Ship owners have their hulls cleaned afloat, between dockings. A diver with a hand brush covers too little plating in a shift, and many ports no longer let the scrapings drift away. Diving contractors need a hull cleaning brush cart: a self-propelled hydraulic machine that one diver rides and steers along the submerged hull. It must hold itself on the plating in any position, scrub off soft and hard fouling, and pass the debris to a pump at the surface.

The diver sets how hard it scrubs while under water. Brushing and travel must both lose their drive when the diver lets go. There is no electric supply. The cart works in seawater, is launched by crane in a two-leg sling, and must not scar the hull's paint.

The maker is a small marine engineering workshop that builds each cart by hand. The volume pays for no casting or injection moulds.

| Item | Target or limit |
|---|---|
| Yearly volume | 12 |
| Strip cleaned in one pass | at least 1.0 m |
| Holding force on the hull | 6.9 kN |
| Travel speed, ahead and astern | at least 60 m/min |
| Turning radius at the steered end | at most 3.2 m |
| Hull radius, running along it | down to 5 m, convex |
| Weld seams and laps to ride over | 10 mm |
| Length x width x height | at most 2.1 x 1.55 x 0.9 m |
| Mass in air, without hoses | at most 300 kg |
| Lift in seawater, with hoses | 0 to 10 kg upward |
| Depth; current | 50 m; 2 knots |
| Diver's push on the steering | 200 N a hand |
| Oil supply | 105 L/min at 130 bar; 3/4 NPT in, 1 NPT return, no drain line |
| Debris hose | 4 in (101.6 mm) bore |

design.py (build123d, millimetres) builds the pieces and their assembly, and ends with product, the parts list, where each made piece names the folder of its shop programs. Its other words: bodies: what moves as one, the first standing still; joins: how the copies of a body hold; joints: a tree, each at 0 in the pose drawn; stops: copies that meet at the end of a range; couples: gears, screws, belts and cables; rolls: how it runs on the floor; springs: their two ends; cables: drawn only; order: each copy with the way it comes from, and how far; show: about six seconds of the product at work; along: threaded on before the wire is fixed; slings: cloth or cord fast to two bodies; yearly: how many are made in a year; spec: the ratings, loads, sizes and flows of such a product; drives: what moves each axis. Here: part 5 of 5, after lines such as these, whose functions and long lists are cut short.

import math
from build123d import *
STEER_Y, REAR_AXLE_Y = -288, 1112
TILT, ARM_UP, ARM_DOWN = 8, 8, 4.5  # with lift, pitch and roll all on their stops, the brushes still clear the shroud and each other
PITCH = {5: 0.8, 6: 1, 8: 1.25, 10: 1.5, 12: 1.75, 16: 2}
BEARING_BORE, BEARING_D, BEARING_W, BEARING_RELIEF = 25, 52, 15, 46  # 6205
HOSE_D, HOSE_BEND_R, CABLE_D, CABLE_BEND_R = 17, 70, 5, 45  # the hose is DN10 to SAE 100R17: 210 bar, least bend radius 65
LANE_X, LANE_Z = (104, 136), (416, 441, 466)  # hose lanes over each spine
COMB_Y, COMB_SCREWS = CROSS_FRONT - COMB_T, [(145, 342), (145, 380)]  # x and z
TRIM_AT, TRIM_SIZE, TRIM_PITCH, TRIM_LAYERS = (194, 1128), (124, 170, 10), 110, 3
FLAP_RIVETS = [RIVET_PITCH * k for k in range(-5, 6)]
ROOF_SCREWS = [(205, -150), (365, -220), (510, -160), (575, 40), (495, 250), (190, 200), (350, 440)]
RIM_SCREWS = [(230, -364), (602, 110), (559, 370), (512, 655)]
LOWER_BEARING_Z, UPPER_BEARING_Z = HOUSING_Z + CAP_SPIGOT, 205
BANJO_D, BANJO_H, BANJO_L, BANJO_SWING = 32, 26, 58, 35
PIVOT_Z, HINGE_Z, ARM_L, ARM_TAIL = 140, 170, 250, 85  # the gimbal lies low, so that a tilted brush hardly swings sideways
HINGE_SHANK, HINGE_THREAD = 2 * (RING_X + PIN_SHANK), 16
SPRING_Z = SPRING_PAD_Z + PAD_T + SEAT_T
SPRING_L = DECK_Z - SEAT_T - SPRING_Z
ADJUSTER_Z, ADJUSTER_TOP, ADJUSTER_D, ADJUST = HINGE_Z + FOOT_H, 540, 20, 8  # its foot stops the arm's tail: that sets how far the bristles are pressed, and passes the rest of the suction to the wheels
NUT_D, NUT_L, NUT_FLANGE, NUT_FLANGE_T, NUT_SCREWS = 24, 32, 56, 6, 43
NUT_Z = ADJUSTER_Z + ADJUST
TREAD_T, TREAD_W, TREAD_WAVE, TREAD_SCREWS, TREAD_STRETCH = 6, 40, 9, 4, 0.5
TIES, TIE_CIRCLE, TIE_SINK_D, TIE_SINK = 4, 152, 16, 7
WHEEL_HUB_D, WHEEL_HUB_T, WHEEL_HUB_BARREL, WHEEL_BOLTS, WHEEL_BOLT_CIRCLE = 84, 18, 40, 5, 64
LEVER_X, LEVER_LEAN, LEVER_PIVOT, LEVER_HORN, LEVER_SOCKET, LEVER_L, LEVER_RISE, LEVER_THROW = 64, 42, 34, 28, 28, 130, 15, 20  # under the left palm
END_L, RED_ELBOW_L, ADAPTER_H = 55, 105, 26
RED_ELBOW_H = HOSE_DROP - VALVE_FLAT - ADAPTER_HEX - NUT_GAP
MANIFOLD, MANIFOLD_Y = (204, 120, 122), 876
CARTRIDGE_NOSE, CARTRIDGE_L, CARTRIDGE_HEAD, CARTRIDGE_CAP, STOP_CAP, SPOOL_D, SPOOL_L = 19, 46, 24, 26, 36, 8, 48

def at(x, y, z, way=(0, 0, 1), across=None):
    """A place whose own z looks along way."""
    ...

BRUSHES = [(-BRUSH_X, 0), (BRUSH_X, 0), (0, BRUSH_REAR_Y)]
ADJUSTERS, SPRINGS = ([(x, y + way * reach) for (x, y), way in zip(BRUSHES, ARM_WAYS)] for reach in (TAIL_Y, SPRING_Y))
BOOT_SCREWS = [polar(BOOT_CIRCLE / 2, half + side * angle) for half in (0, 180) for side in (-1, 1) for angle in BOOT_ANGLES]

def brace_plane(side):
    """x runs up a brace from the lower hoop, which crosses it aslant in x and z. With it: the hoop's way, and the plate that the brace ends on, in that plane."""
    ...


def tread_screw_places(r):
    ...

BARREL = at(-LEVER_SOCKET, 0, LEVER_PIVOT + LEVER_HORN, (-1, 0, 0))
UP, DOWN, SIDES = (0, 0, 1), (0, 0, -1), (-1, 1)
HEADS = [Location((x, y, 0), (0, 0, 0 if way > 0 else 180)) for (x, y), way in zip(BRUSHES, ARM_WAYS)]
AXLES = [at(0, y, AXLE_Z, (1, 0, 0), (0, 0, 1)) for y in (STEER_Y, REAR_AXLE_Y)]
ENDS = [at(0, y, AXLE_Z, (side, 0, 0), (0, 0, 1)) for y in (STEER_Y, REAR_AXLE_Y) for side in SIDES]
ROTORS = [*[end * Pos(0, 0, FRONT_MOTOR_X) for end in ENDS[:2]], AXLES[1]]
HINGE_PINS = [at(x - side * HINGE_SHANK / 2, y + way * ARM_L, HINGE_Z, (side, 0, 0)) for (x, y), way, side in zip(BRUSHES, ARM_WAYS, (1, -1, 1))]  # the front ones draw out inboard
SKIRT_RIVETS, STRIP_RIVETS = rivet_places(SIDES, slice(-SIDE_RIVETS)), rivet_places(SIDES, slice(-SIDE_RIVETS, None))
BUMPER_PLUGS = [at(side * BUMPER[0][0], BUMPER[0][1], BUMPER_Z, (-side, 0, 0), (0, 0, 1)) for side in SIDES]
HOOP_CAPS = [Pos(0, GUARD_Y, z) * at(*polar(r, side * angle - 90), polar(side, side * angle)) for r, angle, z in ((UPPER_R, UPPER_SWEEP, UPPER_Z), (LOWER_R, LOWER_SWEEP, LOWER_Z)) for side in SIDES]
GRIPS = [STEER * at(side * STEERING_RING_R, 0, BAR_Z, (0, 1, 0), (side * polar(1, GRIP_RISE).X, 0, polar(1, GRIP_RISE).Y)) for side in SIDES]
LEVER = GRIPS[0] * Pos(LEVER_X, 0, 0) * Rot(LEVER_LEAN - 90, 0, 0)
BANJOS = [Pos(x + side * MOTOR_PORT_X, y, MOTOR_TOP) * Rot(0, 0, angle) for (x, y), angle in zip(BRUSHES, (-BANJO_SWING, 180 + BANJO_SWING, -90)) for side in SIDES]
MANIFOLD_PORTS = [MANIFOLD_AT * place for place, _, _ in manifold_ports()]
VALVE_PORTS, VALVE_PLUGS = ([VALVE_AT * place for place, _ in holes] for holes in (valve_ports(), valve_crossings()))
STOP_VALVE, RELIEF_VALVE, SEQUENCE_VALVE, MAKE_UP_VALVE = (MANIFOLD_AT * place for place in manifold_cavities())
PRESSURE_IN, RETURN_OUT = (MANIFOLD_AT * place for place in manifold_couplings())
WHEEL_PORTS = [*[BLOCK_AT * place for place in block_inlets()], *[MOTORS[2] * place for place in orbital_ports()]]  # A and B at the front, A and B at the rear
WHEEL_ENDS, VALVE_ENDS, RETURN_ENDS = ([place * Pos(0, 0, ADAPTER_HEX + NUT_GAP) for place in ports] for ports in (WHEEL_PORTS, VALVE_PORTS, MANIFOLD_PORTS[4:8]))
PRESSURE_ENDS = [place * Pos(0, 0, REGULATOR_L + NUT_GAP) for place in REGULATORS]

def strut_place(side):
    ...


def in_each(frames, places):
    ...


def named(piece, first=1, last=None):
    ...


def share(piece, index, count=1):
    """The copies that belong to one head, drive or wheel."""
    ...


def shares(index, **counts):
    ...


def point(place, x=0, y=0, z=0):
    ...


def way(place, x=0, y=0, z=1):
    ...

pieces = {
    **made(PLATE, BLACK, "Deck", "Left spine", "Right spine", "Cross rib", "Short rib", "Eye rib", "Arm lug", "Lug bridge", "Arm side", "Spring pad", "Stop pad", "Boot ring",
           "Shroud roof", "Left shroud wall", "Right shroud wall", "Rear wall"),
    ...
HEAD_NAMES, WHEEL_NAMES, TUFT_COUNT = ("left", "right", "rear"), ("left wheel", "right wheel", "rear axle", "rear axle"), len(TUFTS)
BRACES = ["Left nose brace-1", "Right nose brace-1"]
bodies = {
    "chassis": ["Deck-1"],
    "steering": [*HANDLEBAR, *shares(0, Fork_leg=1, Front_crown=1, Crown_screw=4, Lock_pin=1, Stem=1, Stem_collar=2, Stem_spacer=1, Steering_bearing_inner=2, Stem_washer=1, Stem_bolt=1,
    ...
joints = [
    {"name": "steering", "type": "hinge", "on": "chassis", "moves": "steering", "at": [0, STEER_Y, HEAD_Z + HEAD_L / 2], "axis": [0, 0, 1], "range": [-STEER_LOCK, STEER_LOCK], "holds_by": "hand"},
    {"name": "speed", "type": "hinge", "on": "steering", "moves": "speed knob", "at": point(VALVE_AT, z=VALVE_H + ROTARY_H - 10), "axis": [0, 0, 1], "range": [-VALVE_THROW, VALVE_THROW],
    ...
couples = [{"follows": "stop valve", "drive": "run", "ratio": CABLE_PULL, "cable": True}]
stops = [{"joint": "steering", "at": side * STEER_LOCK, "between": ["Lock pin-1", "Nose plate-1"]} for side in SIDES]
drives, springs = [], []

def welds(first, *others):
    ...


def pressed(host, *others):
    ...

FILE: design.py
joins = [  # all welds are TIG
    *welds("Deck-1", "Left spine-1", "Right spine-1", "Cross rib-1", *named("Short rib", 1, 3), *named("Arm lug", 1, 6), "Head tube-1", *named("Canopy post", 1, 8), *named("Eye post", 1, 2)),
    *[join for spine in ("Left spine-1", "Right spine-1") for join in welds(spine, "Head tube-1", "Cross rib-1", *named("Short rib", 1, 3))],
    *welds("Box angle-1", "Deck-1", "Cross rib-1", "Left spine-1"), *welds("Box angle-2", "Deck-1", "Cross rib-1", "Right spine-1"),
    *welds("Eye rib-1", "Deck-1", "Left spine-1", "Eye post-1"), *welds("Eye rib-2", "Deck-1", "Right spine-1", "Eye post-2"),
    *welds("Bumper-1", *named("Bumper tab", 1, 8)),
    *welds("Upper hoop-1", "Nose plate-1", *named("Nose strut", 1, 2), *named("Hoop cap", 1, 2)), *welds("Lower hoop-1", *named("Nose strut", 1, 2), *named("Hoop cap", 3, 4)),
    *[join for brace in BRACES for join in welds(brace, "Lower hoop-1", "Nose plate-1")],
    *welds("Shroud roof-1", "Left shroud wall-1", "Right shroud wall-1", "Rear wall-1"), *welds("Rear wall-1", "Left shroud wall-1", "Right shroud wall-1", "Outlet-1"),
    *welds("Left shroud wall-1", "Right shroud wall-1"),
    *welds("Front crown-1", "Fork leg-1", "Lock pin-1"), *welds("Rear crown-1", *named("Fork cheek", 1, 2)),
    *[join for k in (1, 2) for join in (*welds(f"Handlebar post-{k}", "Yoke-1", f"Spoke-{k}", "Valve guard-1", "Valve shelf-1"), *welds(f"Ring half-{k}", *named("Spoke", 1, 2), *named("Grip tube", 1, 2)),
                                        *pressed(f"Grip tube-{k}", f"Grip-{k}"))],  # the grips are stretched on over cement
    *welds("Ring half-1", "Ring half-2"), ["Lever bracket-1", "Grip tube-1", "clamp"],
    *pressed("Head tube-1", *named("Steering bearing outer", 1, 2), *named("Stem seal", 1, 2)), *pressed("Stem-1", "Stem collar-1", "Stem O-ring-1"),
]

for k, name in enumerate(HEAD_NAMES):
    head, n, (x, y) = HEADS[k], k + 1, BRUSHES[k]
    roll, pitch, hinge = [[2 * k + 6 * j + 1, 2 * k + 6 * j + 2] for j in range(3)]  # numbers of the bushes and pins; the last two pins are the arm's stops
    sides = share("Arm side", k, 2)
    bodies[f"{name} arm"] = [*sides, *shares(k, Stop_pad=1, Spring_pad=1, Spring_seat=1, Seat_washer=1, Seat_screw=1), *[f"Pivot bush-{j}" for j in pitch + hinge]]
    bodies[f"{name} ring"] = [f"Gimbal ring-{n}", *[f"Pivot bush-{j}" for j in roll], *[f"Pivot pin-{j}" for j in pitch], *share("Stop pin", k, 2)]
    bodies[f"{name} head"] = [*shares(k, Housing=1, Seal_cap=1, Spindle_seal=1, Spindle_bearing_outer=2, Seal_cap_screw=4, Grease_nipple=1, Button_anode=1, Button_screw=1, Brush_motor=1,
                                      Motor_screw=2, Banjo=2, Banjo_bolt=2, Boot=1, Boot_clip=1), f"Cap O-ring-{n}", f"Motor O-ring-{n}", *[f"Pivot pin-{j}" for j in roll]]
    bodies[f"{name} brush"] = shares(k, Brush_disc=1, Tuft=TUFT_COUNT, Brush_hub=1, Clamp_ring=1, Brush_stud=4, Brush_nut=4, Dome_cap=1, Dome_screw=1, Spindle=1, Spindle_sleeve=1,
                                     Spindle_bearing_inner=2, Brush_motor_shaft=1)
    bodies[f"{name} adjuster"] = shares(k, Adjuster=1, Handwheel=1, Knob_washer=1, Knob_screw=1, Thrust_pad=1)
    turns = ADJUST / PITCH[16] * 360
    joints += [  # the spring holds the arm on its adjuster until the hull lifts it; the hull tilts the gimbal
        {"name": f"{name} lift", "type": "hinge", "on": "chassis", "moves": f"{name} arm", "at": point(head, 0, ARM_L, HINGE_Z), "axis": way(head, -1, 0, 0), "range": [-ARM_DOWN, ARM_UP],
         "after": {f"{name} depth": turns}, "holds_by": "load"},
        {"name": f"{name} pitch", "type": "hinge", "on": f"{name} arm", "moves": f"{name} ring", "at": [x, y, PIVOT_Z], "axis": way(head, 1, 0, 0), "range": [-TILT, TILT], "holds_by": "load"},
        {"name": f"{name} roll", "type": "hinge", "on": f"{name} ring", "moves": f"{name} head", "at": [x, y, PIVOT_Z], "axis": [0, 1, 0], "range": [-TILT, TILT], "holds_by": "load"},
        {"name": f"{name} brush", "type": "hinge", "on": f"{name} head", "moves": f"{name} brush", "at": [x, y, (LOWER_BEARING_Z + UPPER_BEARING_Z + BEARING_W) / 2], "axis": [0, 0, 1]},
        {"name": f"{name} depth", "type": "screw", "on": "chassis", "moves": f"{name} adjuster", "at": [*ADJUSTERS[k], NUT_Z + NUT_L / 2], "axis": [0, 0, 1], "pitch": PITCH[16], "range": [-turns, turns],
         "after": {f"{name} lift": ARM_UP}},
    ]
    stops += [{"joint": f"{name} lift", "at": -ARM_DOWN, "between": [f"Thrust pad-{n}", f"Stop pad-{n}"]},
              {"joint": f"{name} lift", "at": ARM_UP, "between": [f"Pivot pin-{hinge[0]}", sides[0]]},
              *[{"joint": f"{name} pitch", "at": end, "between": [f"Stop pin-{2 * k + 1}", sides[0]]} for end in (-TILT, TILT)],
              *[{"joint": f"{name} roll", "at": end, "between": [f"Housing-{n}", f"Gimbal ring-{n}"]} for end in (-TILT, TILT)],
              {"joint": f"{name} depth", "at": -turns, "between": [f"Adjuster-{n}", f"Adjuster nut-{n}"]},
              {"joint": f"{name} depth", "at": turns, "between": [f"Thrust pad-{n}", f"Adjuster nut-{n}"]}]
    # 20 cm3 at 130 bar gives 41 N m before losses; 28 L/min gives 1400 rpm in air, and in water the brush slows to what that torque turns
    drives.append({"joint": f"{name} brush", "by": [f"Brush motor-{n}", f"Brush motor shaft-{n}"], "rated": 36, "peak": 40, "speed": 8400})
    springs.append({"copy": f"Spring-{n}", "from": [f"{name} arm", [*SPRINGS[k], SPRING_Z]], "to": ["chassis", [*SPRINGS[k], SPRING_Z + SPRING_L]]})
    joins += [*welds(f"Stop pad-{n}", *sides), *welds(f"Spring pad-{n}", *sides), *welds(f"Lug bridge-{n}", *share("Arm lug", k, 2)),
              *pressed(f"Brush disc-{n}", *share("Tuft", k, TUFT_COUNT)),  # each tuft's staple bites into the disc
              *pressed(f"Spindle-{n}", *share("Spindle bearing inner", k, 2), f"Spindle sleeve-{n}"), [f"Boot clip-{n}", f"Boot-{n}", "clamp"],
              *pressed(f"Seal cap-{n}", f"Spindle seal-{n}"), *pressed(f"Gimbal ring-{n}", *[f"Pivot bush-{j}" for j in roll], *share("Stop pin", k, 2)),
              *[join for j in (0, 1) for join in pressed(sides[j], f"Pivot bush-{pitch[j]}", f"Pivot bush-{hinge[j]}")]]


def wheel_pieces(k):
    return shares(k, Axle_bearing_inner=1, Axle_sleeve=1, Wheel_hub=1, Wheel=1, Tread=1, Tread_screw=TREAD_SCREWS, Tie_screw=TIES, Tie_nut=TIES,
                  Wheel_bolt=WHEEL_BOLTS, Wheel_washer=WHEEL_BOLTS, Wheel_nut=WHEEL_BOLTS, Axle_washer=1, Axle_screw=1)


# The three motors, 80 cm3 at each front wheel and 50 at the rear axle, are in parallel, so each turns as fast as its wheel's path asks.
# 130 bar gives 166 N m at each front wheel and 103 at the rear axle, before losses; 21 L/min gives 89 rpm, 70 m/min.
for k, name in enumerate(WHEEL_NAMES[:2]):
    inboard = [f"Axle bearing inner-{k + 5}", f"Axle key-{k + 1}"]
    bodies[name] = [*wheel_pieces(k), *inboard, *shares(k, Half_axle=1, Wheel_motor_rotor=1)]
    joints.append({"name": name, "type": "hinge", "on": "steering", "moves": name, "at": point(ROTORS[k]), "axis": [1, 0, 0]})
    joins += pressed(f"Half axle-{k + 1}", *inboard, *shares(k, Axle_bearing_inner=1, Axle_sleeve=1))
bodies["rear wheels"] = [*wheel_pieces(2), *wheel_pieces(3), "Axle-1", "Axle key-3", "Rear motor rotor-1"]
joints.append({"name": "rear axle", "type": "hinge", "on": "chassis", "moves": "rear wheels", "at": point(AXLES[1]), "axis": [1, 0, 0]})
drives += [*[{"joint": name, "by": shares(k, Wheel_motor=1, Wheel_motor_rotor=1), "rated": 128, "peak": 152, "speed": 535} for k, name in enumerate(WHEEL_NAMES[:2])],
           {"joint": "rear axle", "by": ["Rear motor-1", "Rear motor rotor-1"], "rated": 80, "peak": 95, "speed": 535}]
CARRIER_NAMES = [*named("Front carrier", 1, 2), *named("Bearing carrier", 1, 2)]
joins += [*pressed("Axle-1", "Axle key-3", *shares(1, Axle_bearing_inner=2, Axle_sleeve=2)), *pressed("Centre tube-1", *named("Carrier O-ring", 5, 6)),  # each O-ring is stretched into its groove
          *[join for j, carrier in enumerate(CARRIER_NAMES, 1) for join in (*pressed(carrier, f"Axle seal-{j}", f"Carrier O-ring-{j}"), *pressed(f"Wheel-{j}", f"Tread-{j}"))]]


# ---------------------------------------------------------------- order of assembly
def put(names, side=None, travel=60):
    names = [names] if isinstance(names, str) else names
    return {"put": names, "from": list(side), "travel": travel} if side else {"put": names}


def group(name, *steps):
    return {"group": name, "steps": list(steps)}


def one_by_one(names, places, travel=40):
    return [put(name, way(place), travel) for name, place in zip(names, places)]


AFT, AHEAD, LEFT, RIGHT = (0, 1, 0), (0, -1, 0), (-1, 0, 0), (1, 0, 0)


def head_steps(k):
    n, name, head = k + 1, HEAD_NAMES[k], HEADS[k]
    low, high, out = 2 * k + 1, 2 * k + 2, [way(head, side, 0, 0) for side in SIDES]
    fore = [way(head, 0, side, 0) for side in SIDES]
    return [
        group(f"{name} cap", put(f"Seal cap-{n}"), put(f"Spindle seal-{n}", DOWN, 20), put(f"Cap O-ring-{n}", UP, 20)),
        group(f"{name} gimbal", put(f"Gimbal ring-{n}"), *[put(f"Pivot bush-{low + j}", fore[1 - j], 20) for j in (0, 1)]),
        group(f"{name} arm", put(f"Arm side-{low}"), put([f"Stop pad-{n}", f"Spring pad-{n}"], out[1]), put(f"Arm side-{high}", out[1]),
              *[put([f"Pivot bush-{low + j + 6}", f"Pivot bush-{low + j + 12}"], out[1 - j], 20) for j in (0, 1)],
              *[put(f"{piece}-{n}", UP) for piece in ("Spring seat", "Seat washer", "Seat screw")]),
        group(f"{name} boot", put(f"Boot-{n}"), put(f"Boot ring-{n}", DOWN, 90), put(f"Boot clip-{n}", DOWN, 30)),
        group(f"{name} hub", put(f"Brush hub-{n}"), put(share("Brush stud", k, 4), UP)),
        group(f"{name} head", put(f"Spindle-{n}"), put([f"Spindle bearing inner-{low}", f"Spindle bearing outer-{low}"], DOWN, 80), put(f"Spindle sleeve-{n}", DOWN),
              put([f"Spindle bearing inner-{high}", f"Spindle bearing outer-{high}"], UP), put(f"Housing-{n}", UP, 140), put(f"@{name} cap", DOWN), put(share("Seal cap screw", k, 4), DOWN),
              put(f"@{name} boot", UP), put(f"Motor O-ring-{n}", UP, 20), put([f"Brush motor-{n}", f"Brush motor shaft-{n}"], UP, 100), put(share("Motor screw", k, 2), UP, 170),
              put(f"@{name} gimbal", DOWN, 140), *[put(f"Pivot pin-{low + j}", fore[j], 35) for j in (0, 1)],
              put(f"Grease nipple-{n}", fore[1], 20), put(f"Button anode-{n}", fore[0], 20), put(f"Button screw-{n}", fore[0], 30),
              put(f"@{name} arm", DOWN, 160), *[put([f"Pivot pin-{low + j + 6}", f"Stop pin-{low + j}"], out[j], 35) for j in (0, 1)],
              put(f"@{name} hub", DOWN), put(f"Dome cap-{n}", DOWN, 30), put(f"Dome screw-{n}", DOWN)),
        put(f"Adjuster nut-{n}", DOWN), put(share("Nut screw", k, 2), DOWN, 30), put(f"Adjuster-{n}", UP, 160), put(f"Thrust pad-{n}", DOWN, 30),
        *[put(f"{piece}-{n + 3}", DOWN) for piece in ("Spring seat", "Seat washer", "Seat screw")], put(f"Spring-{n}", DOWN, 40),
        put(f"@{name} head", DOWN, 300), put(f"Hinge pin-{n}", way(HINGE_PINS[k]), HINGE_SHANK + HINGE_THREAD + 1),
        *[put(f"{piece}-{n}", way(HINGE_PINS[k], z=-1), 25) for piece in ("Hinge washer", "Hinge nut")], *[put(f"Pivot pin-{low + j + 12}", out[j], 35) for j in (0, 1)],
        put(share("Boot screw", k, len(BOOT_SCREWS)), DOWN, 20), put(share("Banjo", k, 2), UP, 30), put(share("Banjo bolt", k, 2), UP),
    ]


def bearing(number):
    return [f"Axle bearing inner-{number}", f"Axle bearing outer-{number}"]


def wheel_groups(k):
    n, out, inward = k + 1, way(ENDS[k]), way(ENDS[k], z=-1)
    return [group(f"carrier {n}", put(CARRIER_NAMES[k]), put(f"Axle seal-{n}", out, 20), put(f"Carrier O-ring-{n}", inward, 20)),
            group(f"wheel {n}", put(f"Wheel-{n}"), put(f"Tread-{n}", out, 80), *one_by_one(share("Tread screw", k, TREAD_SCREWS), in_each([ENDS[k]], tread_screw_places(1))),
                  put(share("Tie screw", k, TIES), out, 70), put(share("Tie nut", k, TIES), inward, 30), put(f"Wheel hub-{n}", out), put(share("Wheel washer", k, WHEEL_BOLTS), inward),
                  put(share("Wheel bolt", k, WHEEL_BOLTS), inward, 100), put(share("Wheel nut", k, WHEEL_BOLTS), out, 20))]


def carrier_steps(k):
    n, out = k + 1, way(ENDS[k])
    return [put(bearing(n), out, 70), put(f"Axle sleeve-{n}", out), put(f"@carrier {n}", out, 120)]


def wheel_steps(k):
    n, out = k + 1, way(ENDS[k])
    return [put(f"Button anode-{n + 3}", out, 20), put(f"Button screw-{n + 3}", out, 30), put(f"@wheel {n}", out, 100), put(f"Axle washer-{n}", out, 20), put(f"Axle screw-{n}", out, 30)]


def motor_steps(k):
    """A front motor goes on the leg with its half axle, bearings and carrier."""
    n, out, inward = k + 1, way(ENDS[k]), way(ENDS[k], z=-1)
    return [group(f"half axle {n}", put(f"Half axle-{n}"), put(bearing(k + 5), inward, 20), put(f"Axle key-{n}", UP, 15)),
            group(f"motor {n}", put(shares(k, Wheel_motor=1, Wheel_motor_rotor=1)), put(f"@half axle {n}", inward, 140), *carrier_steps(k)),
            put(f"@motor {n}", out, 40), put(share("Front carrier screw", k, 4), out, 110)]


def rivet_steps(piece, places):
    return one_by_one(named(piece, 1, len(places)), places, 25)


order = [
    put("Deck-1"), put("Head tube-1", UP), put(named("Arm lug", 1, 6), DOWN), put(named("Lug bridge", 1, 3), DOWN), put(["Left spine-1", "Right spine-1"], UP, 100),
    put(["Cross rib-1", *named("Short rib", 1, 3)], UP, 100), put(named("Box angle", 1, 2), UP, 100),
    put([*named("Canopy post", 1, 8), *named("Eye post", 1, 2)], UP, 200), put(named("Eye rib", 1, 2), UP, 200),
    put(shares(0, Steering_bearing_inner=1, Steering_bearing_outer=1), DOWN, 40), put("Stem seal-1", DOWN, 20), put("Grease nipple-4", AHEAD, 20),
    put(named("Hose comb", 1, 2), AHEAD, 20), put(named("Comb washer", 1, 4), AHEAD, 10), put(named("Comb screw", 1, 4), AHEAD, 20),
    *[step for k in (2, 0, 1) for step in head_steps(k)],

    group("bumper", put("Bumper-1"), put(named("Bumper tab", 1, 8), UP), put(named("Tail screw", 1, 2), UP), put(named("Tail nut", 1, 2), DOWN, 20),
          *one_by_one(named("Bumper plug", 1, 2), BUMPER_PLUGS)),
    put("@bumper", DOWN, 320), put([*named("Tab screw", 1, 8), *named("Bumper end screw", 1, 2)], DOWN), put([*named("Tab nut", 1, 8), *named("Bumper end nut", 1, 2)], UP, 25),
    group("shroud", put("Shroud roof-1"), put("Left shroud wall-1", DOWN), put("Right shroud wall-1", DOWN), put("Rear wall-1", DOWN), put("Outlet-1", UP, 150),
          put("Front skirt-1", DOWN), put(["Left corner skirt-1", "Right corner skirt-1"], DOWN), put(named("Side skirt", 1, 2), DOWN), put("Rear flap-1", AFT), put("Flap strip-1", AHEAD, 20),
          put(named("Side strip", 1, 2), DOWN), *rivet_steps("Skirt rivet", SKIRT_RIVETS), *rivet_steps("Strip rivet", STRIP_RIVETS), put(named("Flap rivet", 1, len(FLAP_RIVETS)), AFT, 25)),
    put("@shroud", DOWN, 300), put(named("Roof screw", 1, 2 * len(ROOF_SCREWS)), DOWN, 20),
    put(named("Lobe float", 1, 2), DOWN, 300), put(named("Lobe sleeve", 1, 6), DOWN, 110), put(named("Lobe washer", 1, 6), DOWN, 10), put(named("Lobe screw", 1, 6), DOWN, 120),
    group("nose guard", put("Upper hoop-1"), put("Nose plate-1", UP), *[put(f"Nose strut-{k + 1}", way(strut_place(side), -1, 0, 0), 30) for k, side in enumerate(SIDES)],
          *one_by_one(named("Hoop cap", 1, 2), HOOP_CAPS, 10), *[put(brace, -brace_plane(side)[0].x_dir, 40) for brace, side in zip(BRACES, SIDES)],
          put("Lower hoop-1", (0, -0.25, -0.97), 40), *one_by_one(named("Hoop cap", 3, 4), HOOP_CAPS[2:], 10)),
    put("@nose guard", DOWN), put(named("Nose screw", 1, 6), DOWN, 340), put(named("Nose nut", 1, 6), UP, 20),

    *[step for k in range(4) for step in wheel_groups(k)], group("rear axle", put("Axle-1"), put("Axle key-3", UP, 20)),
    group("rear drive", put("Rear crown-1"), put(named("Fork cheek", 1, 2), DOWN), put(["Rear motor-1", "Rear motor rotor-1"], DOWN, 150),
          put(named("Restrictor", 1, 2), way(WHEEL_PORTS[2]), 30), put(named("Hose end", 3, 4), way(WHEEL_PORTS[2]), 20), put("@rear axle", RIGHT, 200), *carrier_steps(2), *carrier_steps(3),
          put(named("Carrier bolt", 1, 4), RIGHT, 130), put(named("Carrier nut", 1, 4), LEFT, 20), *wheel_steps(2), *wheel_steps(3)),
    put("Isolator-1", DOWN), put("@rear drive", DOWN, 100), put(named("Fork washer", 1, 4), UP, 10), put(named("Fork screw", 1, 4), UP),
    group("port block", put("Port block-1"), put(named("Valve plug", 5, 6), RIGHT, 20), put(named("Port adapter", 1, 2), UP, 30), put(named("Hose end", 1, 2), UP, 20),
          put(named("Block O-ring", 1, 4), AFT, 10)),
    group("front drive", put("Front crown-1"), put("Fork leg-1", DOWN), put("Lock pin-1", UP, 30), put("Stem-1", UP, 20), put(named("Crown screw", 1, 4), DOWN, 30), put("Stem collar-1", UP, 100),
          put("Centre tube-1", RIGHT, 40), put("Carrier O-ring-5", LEFT, 20), put("Carrier O-ring-6", RIGHT, 20), *motor_steps(0), *motor_steps(1),
          put("@port block", AHEAD, 30), put(named("Block screw", 1, 4), AHEAD), *wheel_steps(0), *wheel_steps(1)),
    put("@front drive", DOWN, 360), put("Stem spacer-1", UP, 70), put(shares(1, Steering_bearing_inner=1, Steering_bearing_outer=1), UP),
    put("Stem O-ring-1", UP, 30), put("Stem seal-2", UP, 30), put("Stem collar-2", UP, 30),
    group("speed valve", put("Valve body-1"), *one_by_one(named("Valve plug", 1, 4), VALVE_PLUGS), put(["Speed valve-1", "Speed valve spindle-1"], UP), put(named("Speed valve screw", 1, 4), UP),
          *one_by_one(named("Port adapter", 3, 8), VALVE_PORTS), put(named("Red elbow", 1, 2), AHEAD, 20), put(named("Hose end", 5, 8), AFT, 20),
          put("Speed knob-1", UP), put("Knob washer-4", UP, 10), put("Knob screw-4", UP, 20)),
    group("handlebar", put("Yoke-1"), put(named("Handlebar post", 1, 2), UP), put("Valve shelf-1", UP, 320), put("Valve guard-1", AHEAD),
          group("ring", put("Ring half-1"), put("Ring half-2", AHEAD), put("Spoke-1", RIGHT, 20), put("Spoke-2", LEFT, 20), *[put(f"Grip tube-{k + 1}", way(GRIPS[k], 1, 0, 0), 30) for k in (0, 1)]),
          group("lever", put(["Lever bracket-1", "Stop valve lever-1"]), group("barrel", put("Cable adjuster-1"), put("Cable lock nut-1", way(LEVER * BARREL, z=-1), 20)), put("@barrel", way(LEVER * BARREL), 20)),
          put("@ring", UP), put("@lever", way(GRIPS[0], 1, 0, 0), 180), *[put(f"Grip-{k + 1}", way(GRIPS[k], 1, 0, 0), 140) for k in (0, 1)],
          put("@speed valve", UP, 360), put(named("Valve screw", 1, 4), DOWN, 20), put("Knob handle-1", AFT, 20)),

    group("manifold", put("Manifold-1"), put([*named("Brush regulator", 1, 3), "Travel regulator-1", *named("Port adapter", 9, 12)], AHEAD, 30), put(named("Hose end", 9, 16), AHEAD, 20),
          *one_by_one(named("Port plug", 1, 6), MANIFOLD_PORTS[8:]), put("Sequence valve-1", AHEAD), put("Make-up valve-1", AFT),
          put(["Pressure adapter-1", "Return adapter-1"], UP), put(["Pressure coupling-1", "Return coupling-1"], UP), put("Relief valve-1", AFT), put(["Stop valve-1", "Stop valve spool-1"], AFT)),
    put("@manifold", UP, 120), put(named("Manifold screw", 1, 4), DOWN, 30), put(named("Anode", 1, 2), UP), put(named("Anode screw", 1, 4), UP),
    *[put(share("Trim plate", k, 2), UP, 20) for k in range(TRIM_LAYERS)], put(named("Trim washer", 1, 4), UP, 10), put(named("Trim screw", 1, 4), UP, 50),
    put(named("Rim strip", 1, 2), UP, 280), put(named("Rim washer", 1, 2 * len(RIM_SCREWS)), UP, 10),
    put(named("Rim screw", 1, 2 * len(RIM_SCREWS)), UP, 25),
    put("Rear float-1", DOWN, 320), put(named("Float sleeve", 1, 5), DOWN, 200), put(named("Float washer", 1, 5), DOWN, 40), put(named("Float screw", 1, 5), DOWN, 200),
    put([*named("Front float", 1, 2), *named("Middle float", 1, 2)], UP, 230),
    put("@handlebar", UP, 260), *[{"put": [name], "path": [[0, 0, rise], [92, 92, 0], [0, 0, 400]]} for name, rise in (("Stem washer-1", 5), ("Stem bolt-1", 26))],
    {"put": ["Canopy-1"], "path": [[0, 0, 195], [0, 300, 0], [0, 0, 300]]},  # over the hoses, once they are fitted; it slides in under the handlebar
    put(named("Canopy collar", 1, 8), UP, 10), put(named("Canopy screw", 1, 8), UP, 30), put(named("Lifting eye", 1, 2), UP),
    put(named("Handwheel", 1, 3), UP, 20), put(named("Knob washer", 1, 3), UP, 10), put(named("Knob screw", 1, 3), UP, 20),
    *[step for k, name in enumerate(HEAD_NAMES) for step in (
        group(f"{name} brush", put(f"Brush disc-{k + 1}"), put(share("Tuft", k, TUFT_COUNT), DOWN, 20)), put(f"@{name} brush", DOWN, 100), put(f"Clamp ring-{k + 1}", DOWN, 90),
        put(share("Brush nut", k, 4), DOWN, 30))],
]


# ---------------------------------------------------------------- hoses
def mouth(body, place, lead):
    """Where a hose leaves its ferrule along the place's z, and how far off its first corner lies."""
    return body, place.position, (place * Pos(0, 0, lead)).position


def straight_end(body, place, lead):
    return mouth(body, place * Pos(0, 0, END_L), lead)


def banjo_end(k, lead):
    return mouth(f"{HEAD_NAMES[k // 2]} head", BANJOS[k] * at(BANJO_L, 0, BANJO_H / 2, RIGHT), lead)


def laid(start, corners, end, r=HOSE_BEND_R, d=HOSE_D, carried=0):
    """A hose from mouth to mouth, bent to the radius r at each corner. Only the comb guides it, and so many of its last corners swing with its end."""
    line = [start[1], start[2], *map(Vector, corners), end[2], end[1]]
    owners = [start[0], *["chassis"] * (len(corners) - carried), *[end[0]] * (carried + 1)]
    through = [(start[0], line[0], line[1] - line[0])]
    for body, a, b, c in zip(owners, line, line[1:], line[2:]):
        before, after = (b - a).normalized(), (c - b).normalized()
        half = math.radians(before.get_angle(after) / 2)
        if half > 0.001:
            middle = [(body, b + (after - before).normalized() * r * (1 / math.cos(half) - 1), before + after)] if half > math.pi / 6 else []
            through += [(body, b - before * r * math.tan(half), before), *middle, (body, b + after * r * math.tan(half), after)]
    through.append((end[0], line[-1], line[-1] - line[-2]))
    return {"d": d, "finish": "black rubber", "through": [[body, [round(v, 2) for v in p], [round(v, 4) for v in along.normalized()]] for body, p, along in through]}


def sided(side, *points):
    return [(side * x, y, z) for x, y, z in points]


(INNER, OUTER), (LOW_LANE, MID_LANE, TOP_LANE), AHEAD_OF_COMB = LANE_X, LANE_Z, COMB_Y - 30
INNER_PRESSURE, INNER_RETURN = [(80, 570, 370), (INNER - 2, 450, LOW_LANE), (INNER, 380, LOW_LANE)], [(72, 600, MID_LANE), (INNER, 500, MID_LANE)]  # round the outlet


def front_brush_hoses(k):
    """Pressure goes to the outer port of each motor, so that the two turn opposite ways. From the comb on, each hangs in a free loop."""
    side, column, outer, inner = SIDES[k], 3 * k, 3 * k, 1 + k

    def loop(banjo, z):
        return [(OUTER, AHEAD_OF_COMB, z), (OUTER, (OUTER - abs(BANJOS[banjo].position.X)) * math.tan(math.radians(BANJO_SWING)), z)]

    return [laid(straight_end("chassis", PRESSURE_ENDS[column], 35), sided(side, (88, 580, LOW_LANE), (OUTER, 480, LOW_LANE), *loop(outer, LOW_LANE)), banjo_end(outer, 30),
                 HOSE_BEND_R + 10, carried=1),
            laid(straight_end("chassis", RETURN_ENDS[column], 30), sided(side, (OUTER, 620, MID_LANE), *loop(inner, MID_LANE)), banjo_end(inner, 20), carried=1)]


def rear_brush_hose(side, end, way_round, z):
    """It runs on past its motor, and comes back to the far port in a free loop."""
    return laid(straight_end("chassis", end, 25), sided(side, *way_round, (INNER, 75, z), (-48, 75, z)), banjo_end(4 + (side < 0), 20), carried=2)


def steering_hose(side, start, way_round, z, port):
    """Bowed between comb and valve, for the steering's lock."""
    return laid(start, sided(side, *way_round, (INNER, AHEAD_OF_COMB, z), (INNER + 12, -80, z)), straight_end("steering", VALVE_ENDS[port], 48))


def rear_wheel_hose(k, side, corner_y):
    """Straight up through the deck, and round the manifold's couplings."""
    start = straight_end("chassis", WHEEL_ENDS[2 + k], 27)
    return steering_hose(side, start, [(side * start[2].X, start[2].Y, TOP_LANE), (INNER, corner_y, TOP_LANE)], TOP_LANE, 3 - k)


# One supply: oil from the surface unit, 130 bar and 105 L/min, by the 3/4 NPT coupling into the manifold's inlet gallery; it returns by the 1 NPT coupling.
# The relief valve (145 bar) and the stop valve join the inlet to the return. Every motor is fed from the feed gallery, and the only way into that is the sequence valve (50 bar).
# The stop valve's spring holds it open unless the diver squeezes the lever at the left grip (cable 13): the inlet then stays under 30 bar, the sequence valve shuts, and no motor gets oil.
# The make-up valve lets the brushes draw from the return as they run down. The lever pulls 10 mm, and 4 shut the stop valve; the rest covers the cable's play and stretch.
# Brush motors: each has its 28 L/min regulator, a pressure and a return hose (1 to 6); its leakage drains into the return. Brush speed is set at the surface unit.
# Wheel motors: the 21 L/min regulator feeds the speed valve's P (7), and T returns (8). A goes to the upper port of all three motors (9 by the port block, 11), and B to the lower (10, 12),
# so all turn the same way. In the middle the valve shuts A and B, and holds the cart.
# There are no electrics. Each hose is crimped into its two ends and goes in with them, before the canopy; the order lists the ends alone
cables = [
    *front_brush_hoses(0), *front_brush_hoses(1),
    rear_brush_hose(-1, PRESSURE_ENDS[1], INNER_PRESSURE, LOW_LANE), rear_brush_hose(1, RETURN_ENDS[2], INNER_RETURN, MID_LANE),
    steering_hose(1, straight_end("chassis", PRESSURE_ENDS[2], 25), INNER_PRESSURE, LOW_LANE, 5), steering_hose(-1, straight_end("chassis", RETURN_ENDS[1], 25), INNER_RETURN, MID_LANE, 4),
    *[laid(mouth("steering", VALVE_ENDS[k] * at(RED_ELBOW_L, 0, RED_ELBOW_H, RIGHT), 20), [], straight_end("steering", WHEEL_ENDS[k], 20)) for k in (0, 1)],
    rear_wheel_hose(0, 1, 980), rear_wheel_hose(1, -1, 900),
    laid(mouth("chassis", STOP_VALVE * Pos(0, 0, SPOOL_L), 60),
         sided(-1, (OUTER, MANIFOLD_Y + 168, TOP_LANE), (OUTER, AHEAD_OF_COMB, TOP_LANE), (OUTER, 0, TOP_LANE + 24), (98, -80, TOP_LANE + 24), (98, STEER_Y + 38, TOP_LANE + 24)),
         mouth("steering", LEVER * at(-4, 0, LEVER_PIVOT + LEVER_HORN, LEFT), 127), CABLE_BEND_R, CABLE_D, carried=1),
]
cables[-1]["through"][0][0], cables[-1]["through"][-1][0] = "stop spool", "stop lever"  # the wire's nipples sit in these


def brushes(turns):
    """The front brushes turn outward, the rear one clockwise."""
    return {"left brush": -360 * turns, "right brush": 360 * turns, "rear brush": -360 * turns}


def following(lift, tilt):
    return {"left lift": lift, "right lift": lift, "rear lift": lift, "left pitch": lift, "right pitch": lift, "rear pitch": lift, "left roll": tilt, "right roll": -tilt}


def depths(turns):
    return {f"{name} depth": 360 * turns for name in HEAD_NAMES}


SUCTION = 2300  # newtons a brush
product = {
    "name": "Hull cleaning brush cart",
    "yearly": 12,
    "pieces": pieces,
    "bodies": bodies,
    "joins": joins,
    "joints": joints,
    "stops": stops,
    "couples": couples,
    "drives": drives,
    "springs": springs,
    "slings": [[f"Boot-{k + 1}", "chassis", f"{name} head"] for k, name in enumerate(HEAD_NAMES)],
    "cables": cables,
    "order": order,
    "rolls": {"along": [0, -1, 0], "wheels": [[name, f"Tread-{k + 1}"] for k, name in enumerate(WHEEL_NAMES)]},
    "show": [
        {"move": {"run": LEVER_THROW, **depths(1)}, "seconds": 0.6},
        {"move": {**brushes(1), "speed": 45}, "seconds": 0.6},
        {"move": {**brushes(3), "roll": 400}, "seconds": 1.2, "steady": True},
        {"move": {**brushes(5), **following(7, 6), "steering": 25, "roll": 700}, "seconds": 1.2, "steady": True},
        {"move": {**brushes(7), **following(0, 0), "steering": -25, "roll": 1000}, "seconds": 1.2, "steady": True},
        {"move": {**brushes(8), "steering": 0, "speed": -30}, "seconds": 0.6, "steady": True},
        {"move": {**brushes(9), "roll": 800}, "seconds": 0.8, "steady": True},
        {"move": {"speed": 0, "run": 0}, "seconds": 0.4},
    ],
    "spec": {
        "grams": 230000,
        "loads": [{"on": f"Brush hub-{k + 1}", "newtons": SUCTION, "way": [0, 0, -1]} for k in range(3)],
        "flows": [{"of": "oil", "bar": 130, "in": point(PRESSURE_IN, z=ADAPTER_H + 60), "out": point(PRESSURE_ENDS[0], z=END_L - 5), "bore": 7},
                  {"of": "oil", "bar": 10, "in": point(RETURN_ENDS[0], z=END_L - 5), "out": point(RETURN_OUT, z=ADAPTER_H + 70), "bore": 7}],
        "mates": [["Pressure adapter-1", "3/4 NPT"], ["Return adapter-1", "1 NPT"]],
    },
}
